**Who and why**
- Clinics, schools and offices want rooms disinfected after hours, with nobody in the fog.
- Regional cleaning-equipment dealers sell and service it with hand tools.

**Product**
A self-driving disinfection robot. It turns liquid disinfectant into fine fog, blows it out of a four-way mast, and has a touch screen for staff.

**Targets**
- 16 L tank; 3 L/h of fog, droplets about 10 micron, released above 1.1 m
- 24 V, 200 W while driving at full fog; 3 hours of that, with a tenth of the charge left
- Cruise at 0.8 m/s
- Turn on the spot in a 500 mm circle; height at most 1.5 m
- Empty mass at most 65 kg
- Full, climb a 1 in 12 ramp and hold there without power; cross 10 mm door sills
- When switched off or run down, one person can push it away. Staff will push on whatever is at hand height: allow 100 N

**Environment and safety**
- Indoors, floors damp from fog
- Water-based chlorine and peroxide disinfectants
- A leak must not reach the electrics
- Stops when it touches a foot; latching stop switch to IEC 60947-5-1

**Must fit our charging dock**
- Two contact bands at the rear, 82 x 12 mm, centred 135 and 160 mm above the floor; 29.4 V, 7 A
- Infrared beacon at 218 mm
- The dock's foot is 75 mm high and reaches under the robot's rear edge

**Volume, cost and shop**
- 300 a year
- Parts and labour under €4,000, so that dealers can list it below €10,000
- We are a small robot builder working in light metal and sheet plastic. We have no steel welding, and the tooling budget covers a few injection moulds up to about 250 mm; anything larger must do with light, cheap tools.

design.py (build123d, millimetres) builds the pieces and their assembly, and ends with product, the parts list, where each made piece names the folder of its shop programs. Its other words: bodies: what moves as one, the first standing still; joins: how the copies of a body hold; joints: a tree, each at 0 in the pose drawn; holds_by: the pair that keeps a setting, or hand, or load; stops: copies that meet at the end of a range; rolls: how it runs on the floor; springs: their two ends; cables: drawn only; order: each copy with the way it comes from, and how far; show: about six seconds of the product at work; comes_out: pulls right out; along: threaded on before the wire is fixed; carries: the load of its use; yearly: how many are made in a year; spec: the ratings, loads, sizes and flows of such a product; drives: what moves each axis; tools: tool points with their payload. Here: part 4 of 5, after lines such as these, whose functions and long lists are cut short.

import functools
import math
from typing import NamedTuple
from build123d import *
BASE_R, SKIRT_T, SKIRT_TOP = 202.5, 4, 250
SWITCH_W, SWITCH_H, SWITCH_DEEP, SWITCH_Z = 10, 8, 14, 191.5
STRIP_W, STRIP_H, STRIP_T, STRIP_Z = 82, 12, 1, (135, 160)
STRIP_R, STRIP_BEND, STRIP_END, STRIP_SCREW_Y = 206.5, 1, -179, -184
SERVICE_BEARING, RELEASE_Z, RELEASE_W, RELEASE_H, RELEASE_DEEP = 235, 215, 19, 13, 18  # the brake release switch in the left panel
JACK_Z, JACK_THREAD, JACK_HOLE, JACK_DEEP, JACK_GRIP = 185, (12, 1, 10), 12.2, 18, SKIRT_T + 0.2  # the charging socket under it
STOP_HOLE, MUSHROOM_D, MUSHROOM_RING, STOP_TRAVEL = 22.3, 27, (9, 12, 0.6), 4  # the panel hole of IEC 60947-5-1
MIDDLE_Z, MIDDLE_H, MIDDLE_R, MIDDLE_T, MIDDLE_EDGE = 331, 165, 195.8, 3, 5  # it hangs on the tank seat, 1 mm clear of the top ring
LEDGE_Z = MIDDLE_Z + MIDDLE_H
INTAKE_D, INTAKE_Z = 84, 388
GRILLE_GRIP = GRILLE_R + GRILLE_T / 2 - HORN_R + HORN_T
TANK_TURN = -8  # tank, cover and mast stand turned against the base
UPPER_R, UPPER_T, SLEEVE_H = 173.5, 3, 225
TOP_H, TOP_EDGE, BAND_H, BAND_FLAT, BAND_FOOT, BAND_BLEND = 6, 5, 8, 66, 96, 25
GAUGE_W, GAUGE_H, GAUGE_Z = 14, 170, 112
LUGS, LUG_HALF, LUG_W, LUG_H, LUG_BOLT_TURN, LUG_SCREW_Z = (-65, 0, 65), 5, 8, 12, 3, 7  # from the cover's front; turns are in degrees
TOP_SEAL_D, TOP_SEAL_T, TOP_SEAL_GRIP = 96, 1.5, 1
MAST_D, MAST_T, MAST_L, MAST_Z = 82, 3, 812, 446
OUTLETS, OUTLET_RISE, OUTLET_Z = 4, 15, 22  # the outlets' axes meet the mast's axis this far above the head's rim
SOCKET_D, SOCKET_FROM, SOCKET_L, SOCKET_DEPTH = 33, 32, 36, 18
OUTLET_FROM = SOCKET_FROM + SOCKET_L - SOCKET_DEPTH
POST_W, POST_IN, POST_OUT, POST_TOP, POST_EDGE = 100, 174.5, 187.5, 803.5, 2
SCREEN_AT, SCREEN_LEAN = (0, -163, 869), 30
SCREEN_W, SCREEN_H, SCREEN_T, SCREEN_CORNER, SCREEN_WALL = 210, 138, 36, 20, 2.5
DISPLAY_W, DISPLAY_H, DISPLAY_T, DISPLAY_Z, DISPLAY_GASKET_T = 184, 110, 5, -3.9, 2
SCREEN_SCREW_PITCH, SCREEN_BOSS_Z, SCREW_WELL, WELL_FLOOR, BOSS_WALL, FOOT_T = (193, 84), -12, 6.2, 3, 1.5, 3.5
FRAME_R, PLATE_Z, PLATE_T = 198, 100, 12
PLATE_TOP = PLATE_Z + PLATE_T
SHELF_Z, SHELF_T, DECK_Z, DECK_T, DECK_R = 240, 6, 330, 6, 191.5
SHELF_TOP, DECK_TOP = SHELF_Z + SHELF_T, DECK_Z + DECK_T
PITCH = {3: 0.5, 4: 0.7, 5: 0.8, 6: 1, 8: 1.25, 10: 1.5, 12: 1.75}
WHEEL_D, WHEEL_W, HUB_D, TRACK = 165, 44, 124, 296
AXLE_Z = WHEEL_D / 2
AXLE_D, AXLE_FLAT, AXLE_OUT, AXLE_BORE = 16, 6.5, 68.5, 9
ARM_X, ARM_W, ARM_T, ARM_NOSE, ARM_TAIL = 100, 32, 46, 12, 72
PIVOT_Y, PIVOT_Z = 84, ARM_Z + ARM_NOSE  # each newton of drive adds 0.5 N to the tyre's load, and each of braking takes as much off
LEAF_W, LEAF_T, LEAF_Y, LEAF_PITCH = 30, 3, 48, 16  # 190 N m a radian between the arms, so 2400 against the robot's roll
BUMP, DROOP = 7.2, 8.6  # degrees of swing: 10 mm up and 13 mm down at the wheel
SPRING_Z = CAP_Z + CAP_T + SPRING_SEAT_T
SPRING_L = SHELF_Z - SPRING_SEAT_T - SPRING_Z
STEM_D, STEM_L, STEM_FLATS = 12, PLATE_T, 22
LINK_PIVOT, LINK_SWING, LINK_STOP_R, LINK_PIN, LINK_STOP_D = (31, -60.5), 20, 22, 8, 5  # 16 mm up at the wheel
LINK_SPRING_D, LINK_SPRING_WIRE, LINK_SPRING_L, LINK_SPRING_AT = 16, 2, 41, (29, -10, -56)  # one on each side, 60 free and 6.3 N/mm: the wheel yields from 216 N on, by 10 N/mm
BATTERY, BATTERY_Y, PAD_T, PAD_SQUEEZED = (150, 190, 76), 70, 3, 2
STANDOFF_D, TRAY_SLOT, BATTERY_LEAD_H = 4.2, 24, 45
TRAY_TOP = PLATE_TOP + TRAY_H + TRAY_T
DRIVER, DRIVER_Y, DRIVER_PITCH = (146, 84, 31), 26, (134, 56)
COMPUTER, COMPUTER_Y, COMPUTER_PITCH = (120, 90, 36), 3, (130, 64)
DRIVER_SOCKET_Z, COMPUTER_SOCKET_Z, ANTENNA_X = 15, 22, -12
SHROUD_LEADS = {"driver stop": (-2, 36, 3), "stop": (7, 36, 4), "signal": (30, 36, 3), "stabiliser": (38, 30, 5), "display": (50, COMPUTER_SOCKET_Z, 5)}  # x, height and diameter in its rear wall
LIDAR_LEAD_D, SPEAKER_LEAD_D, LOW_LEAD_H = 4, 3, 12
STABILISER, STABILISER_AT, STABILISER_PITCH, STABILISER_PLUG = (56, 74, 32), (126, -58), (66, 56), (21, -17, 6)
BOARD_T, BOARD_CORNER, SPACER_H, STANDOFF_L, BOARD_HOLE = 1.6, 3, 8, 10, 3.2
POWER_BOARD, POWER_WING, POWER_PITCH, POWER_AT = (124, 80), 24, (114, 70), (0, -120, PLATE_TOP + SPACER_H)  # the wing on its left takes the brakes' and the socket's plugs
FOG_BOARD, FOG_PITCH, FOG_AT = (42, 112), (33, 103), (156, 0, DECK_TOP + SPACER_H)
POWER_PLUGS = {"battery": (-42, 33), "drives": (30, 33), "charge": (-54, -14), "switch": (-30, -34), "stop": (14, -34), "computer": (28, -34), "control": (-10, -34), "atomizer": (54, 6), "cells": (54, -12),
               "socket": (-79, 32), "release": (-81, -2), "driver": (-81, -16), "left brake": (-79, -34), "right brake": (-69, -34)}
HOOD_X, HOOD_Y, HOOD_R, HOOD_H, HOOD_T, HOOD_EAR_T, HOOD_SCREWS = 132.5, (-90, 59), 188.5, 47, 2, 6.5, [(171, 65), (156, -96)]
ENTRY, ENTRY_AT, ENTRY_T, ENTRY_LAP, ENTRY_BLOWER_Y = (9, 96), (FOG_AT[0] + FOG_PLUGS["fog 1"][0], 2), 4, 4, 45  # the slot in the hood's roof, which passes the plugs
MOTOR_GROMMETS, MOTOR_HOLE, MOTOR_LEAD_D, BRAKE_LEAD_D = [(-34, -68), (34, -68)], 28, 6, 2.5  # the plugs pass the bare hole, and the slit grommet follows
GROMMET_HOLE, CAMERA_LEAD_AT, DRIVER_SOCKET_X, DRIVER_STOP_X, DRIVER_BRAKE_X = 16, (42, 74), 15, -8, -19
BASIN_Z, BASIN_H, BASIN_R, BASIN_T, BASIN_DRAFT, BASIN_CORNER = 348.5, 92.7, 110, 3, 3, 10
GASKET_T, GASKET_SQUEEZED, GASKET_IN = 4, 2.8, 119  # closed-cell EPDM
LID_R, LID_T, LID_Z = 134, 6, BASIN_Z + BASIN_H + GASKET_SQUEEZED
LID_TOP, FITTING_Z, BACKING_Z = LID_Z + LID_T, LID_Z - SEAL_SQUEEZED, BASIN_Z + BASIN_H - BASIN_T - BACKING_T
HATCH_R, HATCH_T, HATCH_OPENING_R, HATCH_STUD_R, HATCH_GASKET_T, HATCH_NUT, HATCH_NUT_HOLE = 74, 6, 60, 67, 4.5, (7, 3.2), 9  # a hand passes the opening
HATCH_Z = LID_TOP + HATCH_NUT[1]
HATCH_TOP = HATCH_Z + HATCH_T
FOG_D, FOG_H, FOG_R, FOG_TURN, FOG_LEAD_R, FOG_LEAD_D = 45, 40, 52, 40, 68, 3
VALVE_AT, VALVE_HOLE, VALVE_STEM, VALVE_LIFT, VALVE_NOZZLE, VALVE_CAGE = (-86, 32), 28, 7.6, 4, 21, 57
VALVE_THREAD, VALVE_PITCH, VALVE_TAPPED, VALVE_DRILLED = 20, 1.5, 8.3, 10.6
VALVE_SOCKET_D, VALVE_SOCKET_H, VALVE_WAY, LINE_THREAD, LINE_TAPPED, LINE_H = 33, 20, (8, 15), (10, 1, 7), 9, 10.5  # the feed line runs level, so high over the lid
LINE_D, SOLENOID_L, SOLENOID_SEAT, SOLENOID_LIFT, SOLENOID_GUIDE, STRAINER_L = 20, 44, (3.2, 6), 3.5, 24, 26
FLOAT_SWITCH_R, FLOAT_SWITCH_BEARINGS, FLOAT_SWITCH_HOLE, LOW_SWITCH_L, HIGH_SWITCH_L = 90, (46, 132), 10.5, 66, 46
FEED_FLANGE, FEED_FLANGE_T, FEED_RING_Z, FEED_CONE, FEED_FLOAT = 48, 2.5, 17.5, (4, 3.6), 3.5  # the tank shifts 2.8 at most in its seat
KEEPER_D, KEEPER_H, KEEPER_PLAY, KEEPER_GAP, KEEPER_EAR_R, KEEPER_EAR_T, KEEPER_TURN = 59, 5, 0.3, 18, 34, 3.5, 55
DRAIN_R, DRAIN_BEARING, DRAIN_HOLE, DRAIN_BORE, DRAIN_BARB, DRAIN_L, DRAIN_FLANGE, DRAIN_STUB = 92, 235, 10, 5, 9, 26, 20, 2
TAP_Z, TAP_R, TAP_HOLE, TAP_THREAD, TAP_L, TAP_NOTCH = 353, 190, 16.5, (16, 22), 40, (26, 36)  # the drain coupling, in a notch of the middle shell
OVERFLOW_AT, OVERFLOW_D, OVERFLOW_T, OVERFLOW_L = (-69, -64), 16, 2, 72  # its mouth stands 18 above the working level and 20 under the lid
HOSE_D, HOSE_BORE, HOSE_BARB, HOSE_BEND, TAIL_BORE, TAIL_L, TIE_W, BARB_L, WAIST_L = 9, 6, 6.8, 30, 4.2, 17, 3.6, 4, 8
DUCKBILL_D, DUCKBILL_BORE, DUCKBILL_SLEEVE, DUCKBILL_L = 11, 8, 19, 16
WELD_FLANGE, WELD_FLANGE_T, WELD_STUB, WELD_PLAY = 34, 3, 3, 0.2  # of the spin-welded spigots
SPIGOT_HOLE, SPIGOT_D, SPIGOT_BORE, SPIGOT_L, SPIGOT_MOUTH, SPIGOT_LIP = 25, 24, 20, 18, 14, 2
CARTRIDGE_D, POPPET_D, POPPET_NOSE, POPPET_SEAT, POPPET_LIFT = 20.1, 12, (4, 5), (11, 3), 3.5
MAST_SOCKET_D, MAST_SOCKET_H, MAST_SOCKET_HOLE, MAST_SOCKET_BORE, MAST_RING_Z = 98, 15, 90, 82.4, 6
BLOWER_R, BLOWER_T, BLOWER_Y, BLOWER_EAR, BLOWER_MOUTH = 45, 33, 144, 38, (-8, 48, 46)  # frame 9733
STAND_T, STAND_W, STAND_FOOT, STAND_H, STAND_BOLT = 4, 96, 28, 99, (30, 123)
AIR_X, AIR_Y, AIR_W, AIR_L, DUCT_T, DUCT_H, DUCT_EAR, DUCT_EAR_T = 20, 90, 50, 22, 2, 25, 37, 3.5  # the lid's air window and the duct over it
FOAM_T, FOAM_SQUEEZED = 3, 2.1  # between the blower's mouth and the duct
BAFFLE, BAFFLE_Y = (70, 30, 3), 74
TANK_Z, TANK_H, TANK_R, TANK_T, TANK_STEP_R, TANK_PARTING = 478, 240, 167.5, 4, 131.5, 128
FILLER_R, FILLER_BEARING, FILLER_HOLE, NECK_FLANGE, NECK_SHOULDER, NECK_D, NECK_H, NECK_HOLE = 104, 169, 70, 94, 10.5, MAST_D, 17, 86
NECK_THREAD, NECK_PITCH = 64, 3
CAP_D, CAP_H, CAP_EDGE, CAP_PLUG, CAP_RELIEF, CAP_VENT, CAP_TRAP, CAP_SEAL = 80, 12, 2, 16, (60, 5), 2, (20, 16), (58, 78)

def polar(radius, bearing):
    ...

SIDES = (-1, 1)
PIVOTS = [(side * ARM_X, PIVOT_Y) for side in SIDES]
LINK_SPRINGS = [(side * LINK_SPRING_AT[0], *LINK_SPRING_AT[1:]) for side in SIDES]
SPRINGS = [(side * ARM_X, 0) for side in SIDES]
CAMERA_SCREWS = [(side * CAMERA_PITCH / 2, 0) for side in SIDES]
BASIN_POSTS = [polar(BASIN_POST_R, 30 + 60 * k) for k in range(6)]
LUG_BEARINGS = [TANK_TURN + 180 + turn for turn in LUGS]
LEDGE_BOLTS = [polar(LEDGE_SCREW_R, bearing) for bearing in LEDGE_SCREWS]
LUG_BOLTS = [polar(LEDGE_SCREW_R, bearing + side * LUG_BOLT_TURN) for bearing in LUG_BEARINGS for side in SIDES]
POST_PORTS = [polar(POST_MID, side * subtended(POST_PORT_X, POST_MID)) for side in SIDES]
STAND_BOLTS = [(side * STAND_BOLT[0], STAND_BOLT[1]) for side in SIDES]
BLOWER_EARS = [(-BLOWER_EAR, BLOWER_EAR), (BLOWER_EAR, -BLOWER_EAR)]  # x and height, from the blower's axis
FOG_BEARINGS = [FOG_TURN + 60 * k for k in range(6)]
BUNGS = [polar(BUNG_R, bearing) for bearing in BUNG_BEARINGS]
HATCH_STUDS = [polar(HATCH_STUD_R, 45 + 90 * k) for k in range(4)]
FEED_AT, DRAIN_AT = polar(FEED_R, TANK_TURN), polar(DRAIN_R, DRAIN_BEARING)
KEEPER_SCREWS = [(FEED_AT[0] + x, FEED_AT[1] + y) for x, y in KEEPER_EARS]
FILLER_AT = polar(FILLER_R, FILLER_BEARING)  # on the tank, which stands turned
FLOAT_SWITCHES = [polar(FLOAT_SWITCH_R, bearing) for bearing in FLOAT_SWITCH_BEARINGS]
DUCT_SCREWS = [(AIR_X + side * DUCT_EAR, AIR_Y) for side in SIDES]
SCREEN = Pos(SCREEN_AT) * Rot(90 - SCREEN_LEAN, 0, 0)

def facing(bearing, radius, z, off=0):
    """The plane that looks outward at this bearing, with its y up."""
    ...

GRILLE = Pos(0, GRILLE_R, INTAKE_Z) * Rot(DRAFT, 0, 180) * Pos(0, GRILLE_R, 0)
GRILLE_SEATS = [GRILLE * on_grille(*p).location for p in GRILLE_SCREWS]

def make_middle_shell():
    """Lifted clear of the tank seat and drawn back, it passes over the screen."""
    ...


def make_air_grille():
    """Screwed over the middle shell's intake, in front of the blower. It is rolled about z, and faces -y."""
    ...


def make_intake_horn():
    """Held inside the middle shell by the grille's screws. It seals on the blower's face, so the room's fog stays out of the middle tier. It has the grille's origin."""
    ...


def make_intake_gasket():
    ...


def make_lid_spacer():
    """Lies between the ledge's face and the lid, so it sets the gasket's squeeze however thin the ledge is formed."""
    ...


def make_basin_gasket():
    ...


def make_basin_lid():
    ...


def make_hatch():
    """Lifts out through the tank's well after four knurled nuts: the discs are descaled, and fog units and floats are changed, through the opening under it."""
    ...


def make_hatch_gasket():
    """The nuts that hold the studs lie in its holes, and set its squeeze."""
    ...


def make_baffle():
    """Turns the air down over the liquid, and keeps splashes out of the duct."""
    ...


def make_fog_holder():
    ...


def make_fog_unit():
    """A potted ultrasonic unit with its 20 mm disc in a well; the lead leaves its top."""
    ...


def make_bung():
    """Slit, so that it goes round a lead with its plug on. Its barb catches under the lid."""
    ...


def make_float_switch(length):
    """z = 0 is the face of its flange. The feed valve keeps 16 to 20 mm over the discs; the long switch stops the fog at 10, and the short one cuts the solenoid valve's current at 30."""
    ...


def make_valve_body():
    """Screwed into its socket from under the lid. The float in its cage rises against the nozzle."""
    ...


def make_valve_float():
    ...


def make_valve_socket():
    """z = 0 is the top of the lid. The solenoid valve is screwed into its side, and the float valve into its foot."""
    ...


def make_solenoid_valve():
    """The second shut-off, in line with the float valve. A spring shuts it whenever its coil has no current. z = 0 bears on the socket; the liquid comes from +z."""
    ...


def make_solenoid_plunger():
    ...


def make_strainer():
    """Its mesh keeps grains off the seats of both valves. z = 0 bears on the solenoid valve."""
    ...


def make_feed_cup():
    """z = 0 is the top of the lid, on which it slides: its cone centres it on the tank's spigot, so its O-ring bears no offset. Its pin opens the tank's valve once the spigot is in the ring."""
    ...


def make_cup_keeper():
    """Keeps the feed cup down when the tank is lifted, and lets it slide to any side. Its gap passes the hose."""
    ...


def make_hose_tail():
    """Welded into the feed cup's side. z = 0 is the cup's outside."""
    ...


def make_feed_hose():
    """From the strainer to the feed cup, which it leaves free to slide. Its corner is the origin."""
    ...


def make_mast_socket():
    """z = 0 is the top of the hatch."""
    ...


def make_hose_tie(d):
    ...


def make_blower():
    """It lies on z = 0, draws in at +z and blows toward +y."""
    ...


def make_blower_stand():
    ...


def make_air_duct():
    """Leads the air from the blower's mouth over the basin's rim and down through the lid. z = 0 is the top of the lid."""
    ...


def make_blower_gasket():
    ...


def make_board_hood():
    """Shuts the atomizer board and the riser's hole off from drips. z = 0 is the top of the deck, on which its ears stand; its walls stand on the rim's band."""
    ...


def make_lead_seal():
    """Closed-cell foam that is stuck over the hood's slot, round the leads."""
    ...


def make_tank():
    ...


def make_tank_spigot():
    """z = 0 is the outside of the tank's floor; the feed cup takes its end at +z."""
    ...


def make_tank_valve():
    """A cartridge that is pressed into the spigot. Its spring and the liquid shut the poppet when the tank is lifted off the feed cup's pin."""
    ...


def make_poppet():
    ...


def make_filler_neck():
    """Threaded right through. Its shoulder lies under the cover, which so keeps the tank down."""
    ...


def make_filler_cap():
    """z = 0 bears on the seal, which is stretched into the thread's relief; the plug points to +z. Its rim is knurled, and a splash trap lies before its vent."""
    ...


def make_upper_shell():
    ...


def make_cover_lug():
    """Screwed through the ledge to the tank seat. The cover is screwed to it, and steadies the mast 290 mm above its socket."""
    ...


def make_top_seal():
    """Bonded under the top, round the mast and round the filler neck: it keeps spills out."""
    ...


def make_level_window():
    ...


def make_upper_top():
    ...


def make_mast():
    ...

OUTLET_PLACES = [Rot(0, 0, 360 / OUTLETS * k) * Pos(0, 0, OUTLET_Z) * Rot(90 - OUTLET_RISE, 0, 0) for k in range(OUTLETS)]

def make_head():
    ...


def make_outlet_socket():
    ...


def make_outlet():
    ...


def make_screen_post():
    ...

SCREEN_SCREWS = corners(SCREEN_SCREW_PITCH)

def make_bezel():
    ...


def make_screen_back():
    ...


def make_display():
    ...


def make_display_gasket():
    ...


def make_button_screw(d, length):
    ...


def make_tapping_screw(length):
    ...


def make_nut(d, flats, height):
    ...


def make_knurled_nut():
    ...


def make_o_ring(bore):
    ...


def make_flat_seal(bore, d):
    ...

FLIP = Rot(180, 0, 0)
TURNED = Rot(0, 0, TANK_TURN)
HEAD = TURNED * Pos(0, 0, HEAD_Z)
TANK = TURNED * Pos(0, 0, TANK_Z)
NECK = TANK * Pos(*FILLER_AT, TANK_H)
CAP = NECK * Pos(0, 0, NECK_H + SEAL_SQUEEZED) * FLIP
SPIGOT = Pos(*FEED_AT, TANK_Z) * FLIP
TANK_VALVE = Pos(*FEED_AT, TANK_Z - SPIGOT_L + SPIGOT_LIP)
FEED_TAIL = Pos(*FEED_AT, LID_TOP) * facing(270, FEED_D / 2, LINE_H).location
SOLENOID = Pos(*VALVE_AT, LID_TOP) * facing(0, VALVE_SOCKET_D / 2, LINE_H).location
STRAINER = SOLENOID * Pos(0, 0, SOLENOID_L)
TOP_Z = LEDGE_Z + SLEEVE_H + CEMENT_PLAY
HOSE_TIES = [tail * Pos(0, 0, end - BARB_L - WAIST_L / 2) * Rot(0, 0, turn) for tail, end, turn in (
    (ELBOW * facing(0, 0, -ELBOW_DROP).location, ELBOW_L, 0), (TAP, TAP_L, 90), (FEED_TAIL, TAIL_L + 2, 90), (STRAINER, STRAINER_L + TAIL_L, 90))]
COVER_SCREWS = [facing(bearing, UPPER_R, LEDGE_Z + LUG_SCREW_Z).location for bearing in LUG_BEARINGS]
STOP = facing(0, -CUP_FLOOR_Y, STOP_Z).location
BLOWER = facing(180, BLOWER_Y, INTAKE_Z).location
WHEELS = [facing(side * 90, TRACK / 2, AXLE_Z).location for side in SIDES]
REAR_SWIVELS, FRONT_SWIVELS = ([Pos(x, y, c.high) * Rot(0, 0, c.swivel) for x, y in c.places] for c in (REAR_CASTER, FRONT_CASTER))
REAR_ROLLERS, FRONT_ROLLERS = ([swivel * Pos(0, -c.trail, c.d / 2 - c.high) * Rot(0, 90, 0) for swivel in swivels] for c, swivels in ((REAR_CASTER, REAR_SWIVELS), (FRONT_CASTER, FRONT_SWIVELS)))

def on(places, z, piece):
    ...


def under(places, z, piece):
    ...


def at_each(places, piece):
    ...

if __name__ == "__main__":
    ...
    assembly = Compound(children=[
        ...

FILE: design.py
        Pos(*OVERFLOW_AT, BASIN_Z - DRAIN_L + BARB_L + WAIST_L / 2) * make_hose_tie(DUCKBILL_D),  # Duckbill tie-1
        *at_each(HOSE_TIES, make_hose_tie(HOSE_D)),  # Hose tie
        Pos(0, 0, BASIN_Z + BASIN_T) * make_fog_holder(),  # Fog unit holder-1
        *at_each([Rot(0, 0, b) * Pos(0, -FOG_R, BASIN_Z + BASIN_T) for b in FOG_BEARINGS], make_fog_unit()),  # Fog unit
        Pos(0, 0, LID_Z - GASKET_T) * make_basin_gasket(),  # Basin gasket-1
        *on(BASIN_POSTS, LID_Z - GASKET_SQUEEZED, make_lid_spacer()),  # Lid spacer
        Pos(0, 0, LID_Z) * make_basin_lid(),  # Basin lid-1
        *on(BASIN_POSTS, LID_TOP, make_button_screw(4, 20)),  # Lid screw
        Pos(AIR_X, BAFFLE_Y, LID_Z - BAFFLE[1] / 2) * Rot(90, 0, 0) * make_baffle(),  # Baffle-1
        *on(BUNGS, LID_TOP, make_bung()),  # Lead bung
        Pos(*FLOAT_SWITCHES[0], FITTING_Z) * make_float_switch(LOW_SWITCH_L),  # Float switch-1
        Pos(*FLOAT_SWITCHES[1], FITTING_Z) * make_float_switch(HIGH_SWITCH_L),  # High level switch-1
        *on(FLOAT_SWITCHES, FITTING_Z, make_flat_seal(10, 18)),  # Float switch seal
        *on(FLOAT_SWITCHES, LID_TOP, make_nut(10, 16, 5)),  # Float switch nut
        Pos(*VALVE_AT, FITTING_Z) * make_valve_body(),  # Feed valve-1
        Pos(*VALVE_AT, FITTING_Z) * make_flat_seal(VALVE_THREAD, 34),  # Valve seal-1
        Pos(*VALVE_AT, FITTING_Z) * make_valve_float(),  # Valve float-1
        Pos(*VALVE_AT, LID_TOP) * make_valve_socket(),  # Valve socket-1
        SOLENOID * make_solenoid_valve(),  # Solenoid valve-1
        SOLENOID * make_solenoid_plunger(),  # Solenoid plunger-1
        STRAINER * make_strainer(),  # Strainer-1
        Pos(VALVE_AT[0], FEED_AT[1], LID_TOP + LINE_H) * make_feed_hose(),  # Feed hose-1
        Pos(*FEED_AT, LID_TOP) * make_feed_cup(),  # Feed cup-1
        FEED_TAIL * make_hose_tail(),  # Hose tail-1
        Pos(*FEED_AT, LID_TOP + FEED_RING_Z) * make_o_ring(SPIGOT_D),  # Feed O-ring-1
        Pos(*FEED_AT, LID_TOP) * make_cup_keeper(),  # Cup keeper-1
        *on(KEEPER_SCREWS, LID_TOP + KEEPER_EAR_T, make_tapping_screw(9.5)),  # Keeper screw
        *under(HATCH_STUDS, LID_Z, make_button_screw(4, 25)),  # Hatch stud
        *on(HATCH_STUDS, LID_TOP, make_nut(4, *HATCH_NUT)),  # Stud nut
        Pos(0, 0, LID_TOP) * make_hatch_gasket(),  # Hatch gasket-1
        Pos(0, 0, HATCH_Z) * make_hatch(),  # Hatch-1
        *on(HATCH_STUDS, HATCH_TOP, make_knurled_nut()),  # Hatch nut
        Pos(0, 0, HATCH_TOP) * make_mast_socket(),  # Mast socket-1
        Pos(0, 0, HATCH_TOP + MAST_RING_Z) * make_o_ring(81),  # Mast O-ring-1
        Pos(0, BLOWER_Y, DECK_TOP) * make_blower_stand(),  # Blower stand-1
        *on(STAND_BOLTS, DECK_TOP + STAND_T, make_button_screw(5, 10)),  # Stand screw
        BLOWER * make_blower(),  # Blower-1
        *at_each([BLOWER * Pos(-x, y, 2) for x, y in BLOWER_EARS], make_button_screw(4, 6)),  # Blower screw
        Pos(AIR_X, BLOWER_Y + BLOWER_T / 2, INTAKE_Z + BLOWER_MOUTH[2]) * make_blower_gasket(),  # Blower gasket-1
        BLOWER * Pos(0, 0, BLOWER_T + FOAM_SQUEEZED - FOAM_T) * make_intake_gasket(),  # Intake gasket-1
        Pos(0, 0, DECK_TOP) * make_board_hood(),  # Board hood-1
        Pos(*ENTRY_AT, DECK_TOP + HOOD_H) * make_lead_seal(),  # Lead seal-1
        *on(HOOD_SCREWS, DECK_TOP + HOOD_EAR_T, make_button_screw(4, 12)),  # Hood screw
        Pos(0, 0, LID_TOP) * make_air_duct(),  # Air duct-1
        *on(DUCT_SCREWS, LID_TOP + DUCT_EAR_T, make_tapping_screw(9.5)),  # Duct screw
        Pos(0, 0, MIDDLE_Z) * make_middle_shell(),  # Middle shell-1
        *on(LEDGE_BOLTS, LEDGE_Z, make_button_screw(4, 8)),  # Ledge screw
        *at_each([Rot(0, 0, bearing) * Pos(0, 0, LEDGE_Z) for bearing in LUG_BEARINGS], make_cover_lug()),  # Cover lug
        *on(LUG_BOLTS, LEDGE_Z + LUG_H, make_button_screw(4, 20)),  # Lug screw
        GRILLE * make_air_grille(),  # Air grille-1
        GRILLE * make_intake_horn(),  # Intake horn-1
        *at_each(GRILLE_SEATS, make_button_screw(3, 12)),  # Grille screw
        *at_each([seat * Pos(0, 0, -GRILLE_GRIP) * FLIP for seat in GRILLE_SEATS], make_nut(3, 5.5, 4)),  # Grille nut

        TANK * make_tank(),  # Tank-1

        SPIGOT * make_tank_spigot(),  # Tank spigot-1
        TANK_VALVE * make_tank_valve(),  # Tank valve-1
        TANK_VALVE * Pos(0, 0, POPPET_SEAT[1] + POPPET_LIFT) * make_poppet(),  # Tank valve poppet-1
        NECK * make_filler_neck(),  # Filler neck-1
        CAP * make_filler_cap(),  # Filler cap-1
        CAP * make_flat_seal(*CAP_SEAL),  # Cap seal-1
        TURNED * Pos(0, 0, LEDGE_Z) * make_upper_shell(),  # Upper shell-1
        facing(180 + TANK_TURN, UPPER_R - UPPER_T - 0.1, LEDGE_Z + GAUGE_Z).location * make_level_window(),  # Level window-1
        *at_each(COVER_SCREWS, make_button_screw(4, 10)),  # Cover screw
        TURNED * Pos(0, 0, TOP_Z) * make_upper_top(),  # Upper top-1
        *at_each([TURNED * Pos(*at, TOP_Z + TOP_H + BAND_H - UPPER_T - TOP_SEAL_T) for at in ((0, 0), FILLER_AT)], make_top_seal()),  # Top seal
        Pos(0, 0, MAST_Z) * make_mast(),  # Mast-1
        HEAD * make_head(),  # Head-1
        *at_each([HEAD * place * Pos(0, 0, SOCKET_FROM) for place in OUTLET_PLACES], make_outlet_socket()),  # Outlet socket
        *at_each([HEAD * place * Pos(0, 0, OUTLET_FROM) for place in OUTLET_PLACES], make_outlet()),  # Outlet

        Pos(0, 0, DECK_TOP) * make_screen_post(),  # Screen post-1
        *under(POST_PORTS, DECK_Z, make_button_screw(5, 16)),  # Screen post screw
        *on(POST_PORTS, POST_TOP + FOOT_T, make_button_screw(5, 16)),  # Screen post screw
        SCREEN * make_screen_back(),  # Screen back-1
        SCREEN * Pos(0, 0, DISPLAY_Z) * make_display(),  # Display-1
        SCREEN * Pos(0, 0, -SCREEN_WALL - DISPLAY_GASKET_T) * make_display_gasket(),  # Display gasket-1
        SCREEN * make_bezel(),  # Bezel-1
        *at_each([SCREEN * Pos(x, y, SCREEN_BOSS_Z - WELL_FLOOR) * FLIP for x, y in SCREEN_SCREWS], make_tapping_screw(9.5)),  # Bezel screw
    ])


# ---------------------------------------------------------------- product
def made(name, material, finish, **more):
    return {name: {"folder": name.lower().replace(" ", "_").replace("-", "_"), "material": material, "finish": finish, **more}}


def bought(name, what, finish, material, grams, **more):
    return {name: {"bought": what, "finish": finish, "material": material, "grams": grams, **more}}


def thread(male, d, pitch, start, end):
    return {"male": male, "d": d, "pitch": pitch, "from": [0, 0, start], "to": [0, 0, end]}


def copies(name, *numbers):
    """One number: so many copies. Two: from the first to the second."""
    first, last = numbers if len(numbers) == 2 else (1, numbers[0])
    return [f"{name}-{k}" for k in range(first, last + 1)]


def put(names, way=None, travel=0, **more):
    step = {"put": [names] if isinstance(names, str) else names, **more}
    return {**step, "from": list(way), "travel": travel} if way else step


def outward(bearing):
    return (*polar(1, bearing), 0)


def lead(d, *turns, finish="black rubber", start_on="frame"):
    """A cable that runs straight from point to point, and takes each turn on a radius of 3.5 diameters."""
    p = [Vector(t) for t in turns]
    ways = [(b - a).normalized() for a, b in zip(p, p[1:])]
    through = [[start_on, p[0], ways[0]]]
    for corner, before, after in zip(p[1:], ways, ways[1:]):
        reach = 3.5 * d * math.tan(math.radians(before.get_angle(after)) / 2)
        through += [["frame", corner - before * reach, before], ["frame", corner + after * reach, after]]
    return {"d": d, "finish": finish, "through": [*through, ["frame", p[-1], ways[-1]]]}


def down_to(board, plug, z):
    """The last two points of a lead that drops from height z into a board's plug."""
    x, y = board[0] + plug[0], board[1] + plug[1]
    return (x, y, z), (x, y, board[2] + BOARD_T)


def into_hood(y, z):
    """The points of a lead that comes over the basin's rim at height z, and drops through the hood's seal."""
    return (ENTRY_AT[0] + 5, y, z), (ENTRY_AT[0] + 5, y, 430), (ENTRY_AT[0], y, 405), (ENTRY_AT[0], y, FOG_AT[2] + BOARD_T)


def at_shroud(name, *ys):
    """Points on the line on which a lead passes the rear wall of the computer's shroud."""
    x, high, _ = SHROUD_LEADS[name]
    return [(x, y, SHELF_TOP + high) for y in ys]


WHITE, GREY, PIPE, CREAM = "#e4e9e8", "#aeb3bf", "#dcdfe2", "#ebebe0"
ABOVE, BELOW, REAR, FRONT = (0, 0, 1), (0, 0, -1), (0, -1, 0), (0, 1, 0)
HUB = "brushless hub motor 6.5 inch 24 V 150 W with N35SH magnets, Hall sensors, 4096 count encoder and spring-applied brake 5 N m"
FRONT_CASTERS = {"front left": 1, "front right": 2}
SWIVELS = ["rear", *FRONT_CASTERS]
CASTER_PARTS = {**dict.fromkeys(("plate", "fork", "link"), ("black paint", "steel")), **dict.fromkeys(("stem", "axle"), ("zinc steel", "steel")), "spring": ("red paint", "spring steel"),
                "thread guard": ("#77797d plastic", "PP"), "wheel": ("white plastic", "PA6"), "tyre": ("black rubber", "TPU")}
VALVE = "float valve PP, 4 mm nozzle with FKM seat"
TANK_VALVE_UNIT = "self-closing valve cartridge 20 mm, PP with FKM seat and 316 spring"
SOLENOID_UNIT = "in-line solenoid valve 24 V 2.4 W, normally closed, direct-acting, 3.2 mm seat, M10x1, PP with FKM seal"
ESTOP = "emergency stop switch 22 mm, latching, 2 NC, 24 V 3 A"
HANDS = {"left": 1, "right": 2}
LEAN = math.radians(SCREEN_LEAN)
SCREEN_OUT = (0, -math.cos(LEAN), math.sin(LEAN))
OUTLET_WAYS = [tuple(Plane(HEAD * place).z_dir) for place in OUTLET_PLACES]
BATTERY_LEAD_Z = PLATE_TOP + BATTERY_LEAD_H
DRIVER_SOCKET = (DRIVER_Y - DRIVER[1] / 2 - 6, TRAY_TOP + DRIVER_SOCKET_Z)
BACK_Y, FRONT_Y, PORT_Z = COMPUTER_Y - COMPUTER[1] / 2 - 3, COMPUTER_Y + COMPUTER[1] / 2 + 3, SHELF_TOP + COMPUTER_SOCKET_Z
STABILISER_IN, STABILISER_OUT = ((STABILISER_AT[0] + side * STABILISER_PLUG[0], STABILISER_AT[1] + STABILISER_PLUG[1]) for side in SIDES)
STABILISER_TOP = SHELF_TOP + STABILISER[2] + STABILISER_PLUG[2]
LOW_LEAD_Z, OVER_DRIVER, OVER_LID = SHELF_TOP + LOW_LEAD_H, TRAY_TOP + DRIVER[2] + 6, LID_TOP + 14
AXLE_END, BESIDE = TRACK / 2 - AXLE_OUT, (MOTOR_LEAD_D + BRAKE_LEAD_D) / 2 + 0.1
FOG_ROUTES = [(4, 421, (310, 340, 10, 40)), (5, 415, (10, 40, 60)), (0, 409, (65,)), (1, 409, ()), (2, 409, (135, 115)), (3, 425, (190, 160, 135, 120))]  # unit, height under the lid and bearings of the turns, bung by bung


def hub_fixed(k):
    return [f"Hub stator-{k}", f"Hub encoder-{k}", f"Hub brake-{k}", *copies("Hub bearing inner ring", 2 * k - 1, 2 * k)]


def hub_turning(k):
    return [f"Hub rotor-{k}", f"Hub back iron-{k}", f"Hub magnets-{k}", f"Hub cover-{k}", f"Hub seal-{k}", f"Tyre-{k}", *copies("Hub bearing outer ring", 2 * k - 1, 2 * k)]


def caster_unit(kind, what, grams):
    unit = {f"{kind} {part}": {"bought": what, "finish": CASTER_PARTS[part][0], "material": CASTER_PARTS[part][1], "grams": g} for part, g in grams.items()}
    if "stem" in grams:
        unit[f"{kind} stem"]["threads"] = [thread(True, STEM_D, PITCH[STEM_D], 0, STEM_L)]
    return unit


def caster_axle(kind, k):
    return [f"{kind} axle-{k}", *copies(f"{kind} thread guard", 2 * k - 1, 2 * k)]


def caster_roller(kind, k):
    return [f"{kind} wheel-{k}", f"{kind} tyre-{k}"]


def wheel_steps(hand, k):
    side = SIDES[k - 1]
    return [
        {"group": f"{hand} arm", "steps": [put(f"Swing arm-{k}"), put(f"Pivot bush-{2 * k - 1}", (-1, 0, 0), 20), put(f"Pivot bush-{2 * k}", (1, 0, 0), 20), put(copies("Block dowel", 2 * k - 1, 2 * k), ABOVE, 15)]},
        put(f"@{hand} arm", BELOW, 55), put(f"Pivot pin-{k}", (-side, 0, 0), 56), put(f"Pivot clip-{k}", BELOW, 25),
        {"group": f"{hand} wheel", "steps": [put(hub_fixed(k) + hub_turning(k)), put(f"Axle block-{k}", (-side, 0, 0), 50), put(f"Axle clip-{k}", (0, -side, 0), 25)]},
        put(f"@{hand} wheel", ABOVE, 130), put(f"Axle cap-{k}", ABOVE, 120), put(copies("Clamp bolt", 4 * k - 3, 4 * k), ABOVE, 90),
        put(f"Spring seat-{k}", ABOVE, 20), put(f"Spring seat screw-{k}", ABOVE, 20),
    ]


product = {
    "name": "Autonomous atomizing disinfection robot",
    "yearly": 300,
    "pieces": {
        **made("Bottom plate", "mild steel S235", "black paint"),
        **made("Upright", "mild steel S235", "zinc steel"),
        **made("Shelf", "mild steel S235", "black paint"),
        **made("Deck", "mild steel S235", "black paint"),
        **made("Tank seat", "mild steel S235", "black paint"),
        **made("Deck post", "free-cutting steel 11SMnPb30", "black paint"),
        **made("Seat post", "stainless steel 303", "stainless steel"),
        **made("Basin post", "stainless steel 303", "stainless steel"),
        **made("Tray", "mild steel S235", "zinc steel"),
        **made("Battery pad", "foam", "black foam"),
        **made("Camera mount", "mild steel S235", "zinc steel"),
        **made("Computer shroud", "ABS", "black plastic"),
        **made("Shroud seal", "foam", "black foam"),
        **made("Pivot bracket", "mild steel S235", "zinc steel"),
        **made("Swing arm", "mild steel S235", "blackened steel"),
        **made("Anti-roll leaf", "spring steel", "black paint"),
        **made("Pivot bush", "phosphor bronze", "bronze"),
        **made("Pivot pin", "stainless steel 303", "stainless steel"),
        **made("Axle block", "aluminium 6061-T6", "black anodised aluminium"),
        **made("Axle cap", "mild steel S235", "black paint"),
        **made("Spring seat", "aluminium 6061-T6", "black anodised aluminium"),
        **made("Suspension spring", "spring steel", "blackened steel"),
        **made("Rear panel", "ABS", f"{WHITE} plastic"),
        **made("Left panel", "ABS", f"{WHITE} plastic"),
        **made("Right panel", "ABS", f"{WHITE} plastic"),
        **made("Front panel", "ABS", f"{WHITE} plastic"),
        **made("Contact carrier", "ABS", f"{WHITE} plastic"),
        **made("Charging strip", "brass C260", "nickel"),
        **made("Dark window", "acrylic", "#08080c plastic"),
        **made("Top ring", "ABS", f"{WHITE} plastic"),
        **made("Stop cup", "ABS", f"{WHITE} plastic"),
        **made("Middle shell", "ABS", f"{GREY} plastic"),
        **made("Air grille", "ABS", f"{GREY} plastic"),
        **made("Intake horn", "PA12", "white plastic"),
        **made("Intake gasket", "foam", "black foam"),
        **made("Board hood", "PA12", "white plastic"),
        **made("Lead seal", "foam", "black foam"),
        **made("Basin", "PP", "white plastic"),
        **made("Backing ring", "stainless steel 304", "stainless steel"),
        **made("Lid spacer", "stainless steel 303", "stainless steel"),
        **made("Basin gasket", "foam", "black foam"),
        **made("Basin lid", "PP", "white plastic"),
        **made("Baffle", "PP", "white plastic"),
        **made("Fog unit holder", "PP", "white plastic"),
        **made("Drain spigot", "PP", "white plastic"),
        **made("Overflow pipe", "PP", "white plastic"),
        **made("Downpipe", "PVC", f"{PIPE} plastic"),
        **made("Downpipe seal", "foam", "black foam"),
        **made("Deck rim", "foam", "black foam"),
        **made("Drain bracket", "stainless steel 304", "stainless steel"),
        **made("Feed cup", "PP", "white plastic"),
        **made("Cup keeper", "PA12", "white plastic"),
        **made("Valve socket", "PP", "white plastic", threads=[thread(False, VALVE_THREAD, VALVE_PITCH, -LID_T, VALVE_TAPPED - LID_T),
               {"male": False, "d": LINE_THREAD[0], "pitch": LINE_THREAD[1], "from": [0, -VALVE_SOCKET_D / 2, LINE_H], "to": [0, LINE_TAPPED - VALVE_SOCKET_D / 2, LINE_H]}]),
        **made("Hatch", "PP", "white plastic"),
        **made("Hatch gasket", "foam", "black foam"),
        **made("Mast socket", "PP", "white plastic"),
        **made("Blower stand", "mild steel S235", "black paint"),
        **made("Blower gasket", "foam", "black foam"),
        **made("Air duct", "PA12", "white plastic"),
        **made("Tank", "HDPE", "#eef0ea plastic"),
        **made("Tank spigot", "HDPE", "white plastic"),
        **made("Filler neck", "HDPE", "white plastic", threads=[thread(False, NECK_THREAD, NECK_PITCH, NECK_H, -WELD_STUB)]),
        **made("Filler cap", "HDPE", f"{GREY} plastic", threads=[thread(True, NECK_THREAD, NECK_PITCH, CAP_RELIEF[1], CAP_PLUG)]),
        **made("Upper shell", "ABS", f"{GREY} plastic"),
        **made("Level window", "acrylic", "clear"),
        **made("Upper top", "ABS", f"{GREY} plastic"),
        **made("Cover lug", "aluminium 6061-T6", "black anodised aluminium"),
        **made("Top seal", "rubber EPDM", "black rubber"),
        **made("Mast", "PVC", f"{PIPE} plastic"),
        **made("Head", "PVC", f"{PIPE} plastic"),
        **made("Outlet socket", "PVC", f"{PIPE} plastic"),
        **made("Outlet", "PVC", f"{PIPE} plastic"),
        **made("Screen post", "aluminium 6063-T6", f"{WHITE} paint"),
        **made("Screen back", "ABS", f"{CREAM} plastic"),
        **made("Bezel", "ABS", f"{CREAM} plastic"),
        **made("Display gasket", "foam", "black foam"),
        **made("Power board", "FR4", "green"),
        **made("Control board", "FR4", "green"),
        **made("Atomizer board", "FR4", "green"),

        **bought("Hub stator", HUB, "steel", "steel", 900),
        **bought("Hub encoder", HUB, "green plastic", "FR4", 10),
        **bought("Hub brake", HUB, "steel", "steel", 260),
        **bought("Hub bearing inner ring", HUB, "steel", "steel", 13),
        **bought("Hub bearing outer ring", HUB, "steel", "steel", 26),
        **bought("Hub rotor", HUB, "aluminium", "aluminium", 280),
        **bought("Hub back iron", HUB, "steel", "steel", 220),
        **bought("Hub magnets", HUB, "nickel", "steel", 170),
        **bought("Hub cover", HUB, "black paint", "aluminium", 140),
        **bought("Hub seal", HUB, "black rubber", "rubber NBR", 2),
        **bought("Tyre", HUB, "black rubber", "rubber", 500),
        **caster_unit("Caster", "swivel plate castor 75 mm, 60 kg", {"plate": 140, "fork": 150, "axle": 22, "thread guard": 5, "wheel": 38, "tyre": 36}),
        **caster_unit("Front caster", "spring-loaded swivel castor 63 mm with M12 stem, 50 kg; twin springs, preload 216 N, 10 N/mm over 16 mm",
                      {"stem": 75, "fork": 190, "link": 75, "spring": 12, "axle": 22, "thread guard": 3, "wheel": 26, "tyre": 29}),
        **bought("Bump stop", "rubber buffer 20 x 5 with M6 stud", "black rubber", "rubber NR", 8, threads=[thread(True, 6, 1, 0, -PLATE_T)]),
        **bought("Droop stop", "rubber buffer 20 x 8 with M6 stud", "black rubber", "rubber NR", 10, threads=[thread(True, 6, 1, 0, -PLATE_T)]),
        **bought("Battery", "lithium-ion battery pack 24 V 28 Ah (7S) with protection board and thermistor", "blue plastic", "ABS", 4200),
        **bought("Motor driver", "dual hub motor servo driver 24 V 2 x 15 A, CAN, with a stop input and a 1 A brake output", "black anodised aluminium", "aluminium", 450),
        **bought("Stabiliser", "potted buck-boost DC converter, 18 to 36 V in, 24 V 8 A out", "aluminium", "aluminium", 280),
        **bought("Depth camera", "USB depth camera module 5 V 2 W, 0.2 to 6 m", "black anodised aluminium", "aluminium", 75,
                 threads=[{"male": False, "d": 3, "pitch": 0.5, "from": [x, y, 0], "to": [x, y, 6]} for x, y in CAMERA_SCREWS]),
        **bought("Safety edge", "self-adhesive pressure-sensitive safety edge 30 x 18, contact 24 V 10 mA with 8k2 end resistor", "black rubber", "rubber EPDM", 122),
        **bought("Side edge", "self-adhesive pressure-sensitive safety edge 30 x 18, short, contact 24 V 10 mA with 8k2 end resistor", "black rubber", "rubber EPDM", 60),
        **bought("Computer", "fanless navigation computer with Wi-Fi 12 V 10 W", "black anodised aluminium", "aluminium", 550,
                 threads=[{"male": False, "d": 6, "pitch": 0.7, "from": [ANTENNA_X, -COMPUTER[1] / 2, COMPUTER_SOCKET_Z], "to": [ANTENNA_X, 6 - COMPUTER[1] / 2, COMPUTER_SOCKET_Z]}]),
        **bought("Antenna", "Wi-Fi stub antenna, SMA", "black plastic", "ABS", 8, threads=[thread(True, 6, 0.7, 0, -5)]),
        **bought("Lidar", "360 degree lidar scanner 5 V 2 W, 25 m", "black plastic", "PC", 150),
        **bought("Speaker", "boxed speaker 8 ohm 3 W", "black plastic", "ABS", 35),
        **bought("Dock sensor", "infrared docking sensor module 5 V 0.5 W", "black plastic", "ABS", 12),
        **bought("Main switch", "miniature snap-in rocker switch 24 V 1 A", "black plastic", "PA6", 2),
        **bought("Release switch", "snap-in rocker switch, two poles, changeover, splash-proof, 24 V 3 A", "black plastic", "PA6", 6),
        **bought("Release cells", "screw-down box with nine CR123A lithium cells in series, 27 V 1.4 Ah", "black plastic", "ABS", 190),
        **bought("Charging socket", "panel DC socket 5.5 x 2.5, M12, 30 V 5 A", "black plastic", "PA6", 5, threads=[thread(True, *JACK_THREAD[:2], 0, -JACK_THREAD[2])]),
        **bought("Socket nut", "panel nut M12x1", "nickel", "brass", 1.5, threads=[thread(False, *JACK_THREAD[:2], 0, 2.5)]),
        **bought("Stop switch", ESTOP, "#5a1014 plastic", "PA6", 25, threads=[thread(True, 22, 1, 0, -16)]),
        **bought("Stop button", ESTOP, "#a3121c plastic", "PC", 8),
        **bought("Stop nut", "panel nut M22x1", "black plastic", "PA6", 2, threads=[thread(False, 22, 1, 0, 4)]),
        **bought("Display", "8 inch touch display 5 V 3 W", "#14161c plastic", "glass", 280),
        **bought("Fog unit", "submersible ultrasonic mist maker 24 V 20 W, 1.7 MHz, 0.5 L/h", "stainless steel", "stainless steel 316", 150),
        **bought("Lead bung", "slit rubber bung 14 mm", "black rubber", "rubber EPDM", 2),
        **bought("Float switch", "vertical float switch PP, M10, reed contact 24 V 0.5 A", "white plastic", "PP", 14, threads=[thread(True, 10, 1.5, 0, 13)]),
        **bought("High level switch", "short vertical float switch PP, M10, normally closed reed contact 24 V 0.5 A", "white plastic", "PP", 13, threads=[thread(True, 10, 1.5, 0, 13)]),
        **bought("Float switch nut", "back nut M10x1.5, PP", "white plastic", "PP", 1, threads=[thread(False, 10, 1.5, 0, 5)]),
        **bought("Feed valve", VALVE, "white plastic", "PP", 25, threads=[thread(True, VALVE_THREAD, VALVE_PITCH, 0, VALVE_STEM)]),
        **bought("Valve float", VALVE, "white plastic", "PP", 7),
        **bought("Solenoid valve", SOLENOID_UNIT, "black plastic", "PP", 45, threads=[thread(True, *LINE_THREAD[:2], 0, -LINE_THREAD[2]), thread(False, *LINE_THREAD[:2], SOLENOID_L, SOLENOID_L - LINE_TAPPED)]),
        **bought("Solenoid plunger", SOLENOID_UNIT, "stainless steel", "stainless steel 316", 3),
        **bought("Strainer", "in-line strainer PP, 100 mesh, M10x1 to 6 mm hose tail", "white plastic", "PP", 5, threads=[thread(True, *LINE_THREAD[:2], 0, -LINE_THREAD[2])]),
        **bought("Hose tail", "weld-in hose tail PP for 6 mm hose", "white plastic", "PP", 0.5),
        **bought("Drain elbow", "weld-in elbow PP with a tail for 6 mm hose", "white plastic", "PP", 1.5),
        **bought("Tank valve", TANK_VALVE_UNIT, "white plastic", "PP", 2),
        **bought("Tank valve poppet", TANK_VALVE_UNIT, "white plastic", "PP", 1),
        **bought("Cap seal", "flat seal 58 x 78 x 2", "black rubber", "rubber EPDM", 4),
        **bought("Valve seal", "flat seal 20 x 34 x 2", "black rubber", "rubber EPDM", 1),
        **bought("Float switch seal", "flat seal 10 x 18 x 2", "black rubber", "rubber EPDM", 0.4),
        **bought("Drain hose", "silicone hose 6 x 9, 70 long", "white rubber", "silicone", 3),
        **bought("Feed hose", "silicone hose 6 x 9, 86 long", "white rubber", "silicone", 4),
        **bought("Duckbill valve", "slip-on duckbill valve for an 8 mm tail", "black rubber", "rubber EPDM", 2),
        **bought("Hose tie", "cable tie 3.6 x 1, cut short", "black plastic", "PA6", 0.3, flexible=True),
        **bought("Duckbill tie", "cable tie 3.6 x 1, cut short", "black plastic", "PA6", 0.3, flexible=True),
        **bought("Drain nut", "back nut M16x1.5, PP", "white plastic", "PP", 1, threads=[thread(False, TAP_THREAD[0], 1.5, 0, 5)]),
        **bought("Drain coupling", "self-closing panel-mount quick coupling for 6 mm hose, M16, PP", "white plastic", "PP", 8, threads=[thread(True, TAP_THREAD[0], 1.5, 0, TAP_THREAD[1])]),
        **bought("Blower", "waterproof centrifugal blower fan 9733, 24 V 8 W", "black plastic", "PBT-GF30", 180),
        **bought("Spacer", "hexagon spacer M3 x 8, male-female", "brass", "brass", 2, threads=[thread(True, 3, 0.5, 0, -5), thread(False, 3, 0.5, SPACER_H, SPACER_H - 6)]),
        **bought("Motor grommet", "slit rubber grommet for a 28 mm hole in 12 mm plate", "black rubber", "rubber", 10),
        **bought("Edge grommet", "slit rubber grommet for a 12 mm hole in 12 mm plate", "black rubber", "rubber", 2),
        **bought("Shelf grommet", "slit rubber grommet for a 16 mm hole in 6 mm plate", "black rubber", "rubber", 2),
        **bought("Riser grommet", "slit rubber grommet for a 20 mm hole in 6 mm plate", "black rubber", "rubber", 3),
        **bought("Lead bush", "slit oblong rubber grommet for an 18 x 9 slot in 6 mm plate", "black rubber", "rubber", 1),
        **bought("Harness grommet", "slit rubber grommet for a 28 mm hole in 6 mm plate", "black rubber", "rubber", 4),
        "Mast O-ring": {"bought": "ORING 81x2", "material": "rubber FKM"},
        "Feed O-ring": {"bought": "ORING 24x2", "material": "rubber FKM"},
        "Skirt screw": {"bought": "ISO10642 M4x12", "finish": f"{WHITE} paint"},
        **{name: {"bought": size} for size, names in {
            "ISO4762 M5x10": ["Spring seat screw"], "ISO4762 M6x16": ["Bracket bolt", "Leaf bolt"], "ISO4762 M6x25": ["Upright bolt"], "ISO4762 M8x75": ["Clamp bolt"], "ISO4017 M6x12": ["Caster bolt"],
            "ISO7380 M3x6": ["Driver screw", "Camera screw"], "ISO7380 M3x8": ["Lidar screw", "Speaker screw", "Cells screw"], "ISO7380 M3x10": ["Strip screw"], "ISO10511 M3": ["Strip nut"],
            "ISO7380 M4x6": ["Mount screw"], "ISO7380 M4x8": ["Computer screw", "Shroud screw", "Stabiliser screw"], "ISO7380 M6x12": ["Tray screw"], "ISO7380 M6x16": ["Shelf screw"], "TAPPING 2.9x9.5": ["Sensor screw", "Bezel screw"],
            "ISO2338 4x14": ["Bracket dowel"], "ISO2338 5x16": ["Block dowel"], "ISO2338 6x24": ["Battery dowel"], "DIN6799 8": ["Pivot clip"], "DIN6799 12": ["Axle clip"], "STANDOFF M3x10": ["Standoff"]}.items() for name in names},
        # The fasteners round basin and tank are A4; those that pass the deck are set with thread sealant.
        **{name: {"bought": size, "finish": "stainless steel", "material": "stainless steel 316"} for size, names in {
            "ISO7380 M3x6": ["Board screw"], "ISO7380 M3x12": ["Grille screw"], "ISO10511 M3": ["Grille nut"], "ISO7380 M4x6": ["Blower screw", "Drain bracket screw"], "ISO7380 M4x8": ["Ring screw", "Ledge screw"],
            "ISO7380 M4x12": ["Basin post screw", "Hood screw"], "ISO7380 M5x10": ["Stand screw"], "ISO7380 M5x16": ["Seat post screw", "Screen post screw"], "ISO7380 M8x16": ["Deck post screw"],
            "ISO7380 M4x10": ["Cover screw"], "ISO7380 M4x20": ["Lug screw", "Lid screw"], "ISO10642 M5x16": ["Tank seat screw"], "TAPPING 2.9x9.5": ["Duct screw", "Keeper screw"],
            "ISO7380 M4x25": ["Hatch stud"], "ISO4032 M4": ["Stud nut"], "DIN466 M4": ["Hatch nut"]}.items() for name in names},
    },
    "bodies": {
        "frame": ["Bottom plate-1"],
        **{f"{hand} arm": [f"Swing arm-{k}", f"Axle block-{k}", f"Axle cap-{k}", f"Spring seat-{k}", f"Spring seat screw-{k}", *copies("Pivot bush", 2 * k - 1, 2 * k), *copies("Leaf bolt", 2 * k - 1, 2 * k),
                           *copies("Clamp bolt", 4 * k - 3, 4 * k), *copies("Block dowel", 2 * k - 1, 2 * k), f"Axle clip-{k}", *hub_fixed(k)] for hand, k in HANDS.items()},
        **{f"{hand} wheel": hub_turning(k) for hand, k in HANDS.items()},
        "rear fork": ["Caster fork-1", *caster_axle("Caster", 1)],
        "rear caster": caster_roller("Caster", 1),
        **{f"{name} fork": [f"Front caster fork-{k}"] for name, k in FRONT_CASTERS.items()},
        **{f"{name} link": [f"Front caster link-{k}", *caster_axle("Front caster", k)] for name, k in FRONT_CASTERS.items()},
        **{f"{name} caster": caster_roller("Front caster", k) for name, k in FRONT_CASTERS.items()},
        "cap": ["Filler cap-1", "Cap seal-1"],
        "float": ["Valve float-1"],
        "plunger": ["Solenoid plunger-1"],
        "stop button": ["Stop button-1"],
    },
    "joins": [
        *[[f"Pivot bush-{k}", f"Swing arm-{(k + 1) // 2}", "press"] for k in range(1, 5)],
        *[[name, "Bottom plate-1", "press"] for name in copies("Battery dowel", 4) + copies("Bracket dowel", 4)],
        *[[f"Block dowel-{k}", f"Swing arm-{(k + 1) // 2}", "press"] for k in range(1, 5)],
        *[[name, "Tray-1", "press"] for name in copies("Standoff", 4)],
        ["Battery pad-1", "Bottom plate-1", "glue"], ["Battery pad-2", "Tray-1", "glue"], ["Blower gasket-1", "Air duct-1", "glue"],  # self-adhesive
        ["Intake gasket-1", "Blower-1", "glue"], ["Lead seal-1", "Board hood-1", "glue"], ["Safety edge-1", "Front panel-1", "glue"], ["Side edge-1", "Right panel-1", "glue"], ["Side edge-2", "Left panel-1", "glue"], *[[name, "Upper top-1", "glue"] for name in copies("Top seal", 2)],  # self-adhesive
        ["Deck rim-1", "Deck-1", "glue"], ["Downpipe seal-1", "Deck-1", "glue"], ["Shroud seal-1", "Computer shroud-1", "glue"],  # self-adhesive
        ["Contact carrier-1", "Rear panel-1", "glue"], ["Dark window-1", "Contact carrier-1", "glue"], ["Main switch-1", "Rear panel-1", "snap"], ["Release switch-1", "Left panel-1", "snap"],
        ["Stop cup-1", "Top ring-1", "glue"],
        ["Drain spigot-1", "Basin-1", "weld"], ["Mast socket-1", "Hatch-1", "weld"],  # spin-welded
        ["Tank spigot-1", "Tank-1", "weld"], ["Filler neck-1", "Tank-1", "weld"],  # spin-welded
        ["Fog unit holder-1", "Basin-1", "weld"], ["Overflow pipe-1", "Basin-1", "weld"], ["Drain elbow-1", "Basin-1", "weld"],  # hot-gas welded
        ["Baffle-1", "Basin lid-1", "weld"], ["Valve socket-1", "Basin lid-1", "weld"], ["Hose tail-1", "Feed cup-1", "weld"],  # hot-gas welded
        *[["Drain hose-1", tail, "press"] for tail in ("Drain elbow-1", "Drain coupling-1")], *[["Feed hose-1", tail, "press"] for tail in ("Hose tail-1", "Strainer-1")], ["Duckbill valve-1", "Drain spigot-1", "press"],
        *[[f"Hose tie-{k}", name, "tie"] for k, name in enumerate(("Drain hose-1", "Drain hose-1", "Feed hose-1", "Feed hose-1"), 1)], ["Duckbill tie-1", "Duckbill valve-1", "tie"],
        ["Tank valve-1", "Tank spigot-1", "press"], ["Lead bush-1", "Deck-1", "press"],
        *[[name, "Basin-1", "rests"] for name in copies("Fog unit", 6)],
        *[[name, "Basin lid-1", "press"] for name in copies("Lead bung", 6)],
        ["Tank-1", "Middle shell-1", "rests"],  # with the mast drawn and the cover's three screws out, tank and cover lift 45 mm and come off forward
        ["Upper top-1", "Upper shell-1", "glue"], ["Level window-1", "Upper shell-1", "glue"],
        ["Mast-1", "Mast O-ring-1", "press"],  # pushed in by hand, and held by the O-ring's friction
        ["Head-1", "Mast-1", "glue"], *[[f"Outlet socket-{k}", other, "glue"] for k in range(1, OUTLETS + 1) for other in ("Head-1", f"Outlet-{k}")],  # solvent cement
    ],
    "joints": [
        *[{"name": f"{hand} suspension", "type": "hinge", "on": "frame", "moves": f"{hand} arm", "at": [*PIVOTS[k - 1], PIVOT_Z], "axis": [-1, 0, 0], "range": [-DROOP, BUMP]} for hand, k in HANDS.items()],
        *[{"name": f"{hand} wheel", "type": "hinge", "on": f"{hand} arm", "moves": f"{hand} wheel", "at": WHEELS[k - 1].position, "axis": [-1, 0, 0]} for hand, k in HANDS.items()],
        *[{"name": f"{name} swivel", "type": "hinge", "on": "frame", "moves": f"{name} fork", "at": place.position, "axis": [0, 0, 1]} for name, place in zip(SWIVELS, REAR_SWIVELS + FRONT_SWIVELS)],
        *[{"name": f"{name} link", "type": "hinge", "on": f"{name} fork", "moves": f"{name} link", "at": (place * Pos(0, *LINK_PIVOT)).position, "axis": [-1, 0, 0], "range": [0, LINK_SWING]}
          for name, place in zip(FRONT_CASTERS, FRONT_SWIVELS)],
        *[{"name": f"{name} caster", "type": "hinge", "on": f"{name} link" if name in FRONT_CASTERS else f"{name} fork", "moves": f"{name} caster", "at": place.position, "axis": -Plane(place).z_dir}
          for name, place in zip(SWIVELS, REAR_ROLLERS + FRONT_ROLLERS)],
        {"name": "filler cap", "type": "screw", "on": "frame", "moves": "cap", "at": CAP.position, "axis": [0, 0, 1], "pitch": NECK_PITCH, "range": [0, 1800], "comes_out": True},
        {"name": "feed valve", "type": "slide", "on": "frame", "moves": "float", "at": [*VALVE_AT, LID_Z], "axis": [0, 0, 1], "range": [0, VALVE_LIFT], "holds_by": "load"},
        {"name": "solenoid valve", "type": "slide", "on": "frame", "moves": "plunger", "at": SOLENOID.position, "axis": [0, -1, 0], "range": [0, SOLENOID_LIFT], "holds_by": ["Solenoid plunger-1", "Solenoid valve-1"]},
        {"name": "stop", "type": "slide", "on": "frame", "moves": "stop button", "at": STOP.position, "axis": [0, 1, 0], "range": [0, STOP_TRAVEL], "holds_by": ["Stop button-1", "Stop switch-1"]},
    ],
    "stops": [
        *[{"joint": f"{hand} suspension", "at": BUMP, "between": [f"Swing arm-{k}", f"Bump stop-{k}"]} for hand, k in HANDS.items()],
        *[{"joint": f"{hand} suspension", "at": -DROOP, "between": [f"Axle cap-{k}", f"Droop stop-{k}"]} for hand, k in HANDS.items()],
        *[{"joint": f"{name} link", "at": at, "between": [f"Front caster link-{k}", f"Front caster fork-{k}"]} for name, k in FRONT_CASTERS.items() for at in (0, LINK_SWING)],
        *[{"joint": "feed valve", "at": at, "between": ["Valve float-1", "Feed valve-1"]} for at in (0, VALVE_LIFT)],
        *[{"joint": "solenoid valve", "at": at, "between": ["Solenoid plunger-1", "Solenoid valve-1"]} for at in (0, SOLENOID_LIFT)],
        {"joint": "stop", "at": STOP_TRAVEL, "between": ["Stop button-1", "Stop switch-1"]},
    ],
    "springs": [
        *[{"copy": f"Suspension spring-{k}", "from": [f"{hand} arm", [*SPRINGS[k - 1], SPRING_Z]], "to": ["frame", [*SPRINGS[k - 1], SPRING_Z + SPRING_L]]} for hand, k in HANDS.items()],
        {"copy": "Anti-roll leaf-1", "from": ["left arm", [-ARM_X, LEAF_Y, PIVOT_Z]], "to": ["right arm", [ARM_X, LEAF_Y, PIVOT_Z]]},
        *[{"copy": copy, "from": [f"{name} link", (place * Pos(at)).position], "to": [f"{name} fork", (place * Pos(at) * Pos(0, 0, LINK_SPRING_L)).position]}
          for (name, k), place in zip(FRONT_CASTERS.items(), FRONT_SWIVELS) for copy, at in zip(copies("Front caster spring", 2 * k - 1, 2 * k), LINK_SPRINGS)],
    ],
    "drives": [{"joint": f"{hand} wheel", "by": [f"Hub stator-{k}", f"Hub rotor-{k}"], "rated": 5, "peak": 13, "speed": 700, "brake": True} for hand, k in HANDS.items()],
    "tools": [{"on": "Tank-1", "at": [0, 0, TANK_Z + TANK_H / 2], "payload_kg": 16}],  # the liquid in the tank
    "carries": [{"on": ["Tank-1"], "newtons": 160}],
    "rolls": {"along": [0, 1, 0], "wheels": [["left wheel", "Tyre-1"], ["right wheel", "Tyre-2"], ["front left caster", "Front caster tyre-1"], ["front right caster", "Front caster tyre-2"]]},

    # Rails. Battery 24 V 28 Ah (29.4 V full), 20 A fuse; the dock charges it with 7 A through the strips, a 10 A fuse and blocking diodes, and a cable charger with 3 A through the socket, a 5 A fuse and a diode (socket lead).
    # 24 V switched: relay K1 of the power board, whose coil the main switch feeds. It supplies both converters.
    # 24 V drives: relay K2, whose coil runs through the main switch, the stop button's first contact and the release switch's first pole, behind their 1 A fuse. It closes once a resistor has charged the rail; the control
    #   board reads the rail itself, and won't start after a stop that left it live. Motor driver 12 A peak and 0.6 A for the brakes (drives lead); stabiliser, 6.8 A at 21 V behind a 10 A fuse (stabiliser lead).
    # 24 V steady, 5.5 A: stabiliser to atomizer board (riser lead), so that fog units and blower have their rated voltage from a full battery to an empty one.
    # 12 V 2 A: computer (computer lead), which feeds lidar, depth camera, display and dock sensor with 5 V over their own leads, and drives the speaker.
    # 5 V 1 A: control board (supply lead, with the voltages of the drives' rail and of the battery). It shuts the robot down at 22 V, which leaves the battery enough to lift the brakes for an hour.
    # The battery gives 200 W at full fog: atomizer 142, electronics 21, brakes and relays 17, traction 20.
    # Hub motors, with their Hall sensors and encoders: motor driver (one lead each), which caps the torque of each at 5 N m; the driver takes CAN from the control board, and the stop button's second contact at its stop input (stop lead).
    # Brakes, 24 V 0.3 A each: power board (one lead each), through a diode from the driver's brake output (output lead), or through a diode from the release switch's second pole (release lead), which takes the battery
    #   by a 1.5 A fuse of its own, or once that is dead, the release cells (cells lead). Relay K3 changes over between the two: the battery feeds its coil by the other contact of the switch's first pole, which comes first in K2's chain.
    #    Either stop contact, the main switch, a fuse or a flat battery lets their springs on; the release switch lifts them in each of these cases, and the robot then rolls with 15 N.
    # Depth camera: computer (USB lead); it sees drops, sills, feet and table edges, and a sill is taken at 0.3 m/s. Safety edges: control board (one lead each; those of the sides are taped to their panels, clear of the tyres), which stops the drives on a touch or a broken wire.
    # Fog units in three pairs, blower, solenoid valve, and the low and the high level switch: atomizer board (one lead each), which the control board commands over the signal lead.
    #   The solenoid valve is open only while the robot fogs, and its current runs through the high level switch.
    "cables": [
        lead(6, (0, BATTERY_Y - BATTERY[1] / 2, BATTERY_LEAD_Z), (0, -48, BATTERY_LEAD_Z), *down_to(POWER_AT, POWER_PLUGS["battery"], BATTERY_LEAD_Z), finish="red rubber"),
        lead(6, (DRIVER_SOCKET_X, *DRIVER_SOCKET), (DRIVER_SOCKET_X, -45, DRIVER_SOCKET[1]), *down_to(POWER_AT, POWER_PLUGS["drives"], DRIVER_SOCKET[1]), finish="red rubber"),
        *[lead(MOTOR_LEAD_D, (SIDES[k - 1] * AXLE_END, -BRAKE_LEAD_D / 2, AXLE_Z), (x, -BRAKE_LEAD_D / 2, AXLE_Z), (x, y, AXLE_Z), (x, y, DRIVER_SOCKET[1]), (x, *DRIVER_SOCKET), start_on=f"{hand} arm")
          for (hand, k), (x, y) in zip(HANDS.items(), MOTOR_GROMMETS)],
        *[lead(BRAKE_LEAD_D, (side * AXLE_END, BESIDE - BRAKE_LEAD_D / 2, AXLE_Z), (x - side * BESIDE, BESIDE - BRAKE_LEAD_D / 2, AXLE_Z), (x - side * BESIDE, y, AXLE_Z), (x - side * BESIDE, y, z),
               (side * 15, -95, z), *down_to(POWER_AT, POWER_PLUGS[f"{hand} brake"], z), start_on=f"{hand} arm") for hand, side, (x, y), z in zip(HANDS, SIDES, MOTOR_GROMMETS, (180, 170))],
        lead(3, (DRIVER_BRAKE_X, *DRIVER_SOCKET), (DRIVER_BRAKE_X, -85, DRIVER_SOCKET[1]), *down_to(POWER_AT, POWER_PLUGS["driver"], DRIVER_SOCKET[1])),
        *[lead(4, (*polar(BASE_R - deep, SERVICE_BEARING), z), (*polar(BASE_R - deep - 12, SERVICE_BEARING), z), (-130, -60, z), *down_to(POWER_AT, POWER_PLUGS[plug], z))
          for plug, deep, z in (("release", RELEASE_DEEP, RELEASE_Z), ("socket", JACK_DEEP, JACK_Z))],
        *[lead(2.5, ((STRIP_T - STRIP_W) / 2, STRIP_END, z), ((STRIP_T - STRIP_W) / 2, -165, z), *down_to(POWER_AT, (POWER_PLUGS["charge"][0], POWER_PLUGS["charge"][1] + pin), z), finish=colour)
          for z, pin, colour in zip(STRIP_Z, (-2, 2), ("black rubber", "red rubber"))],
        lead(3, (0, SWITCH_DEEP - BASE_R, SWITCH_Z), (0, -172, SWITCH_Z), *down_to(POWER_AT, POWER_PLUGS["switch"], SWITCH_Z)),
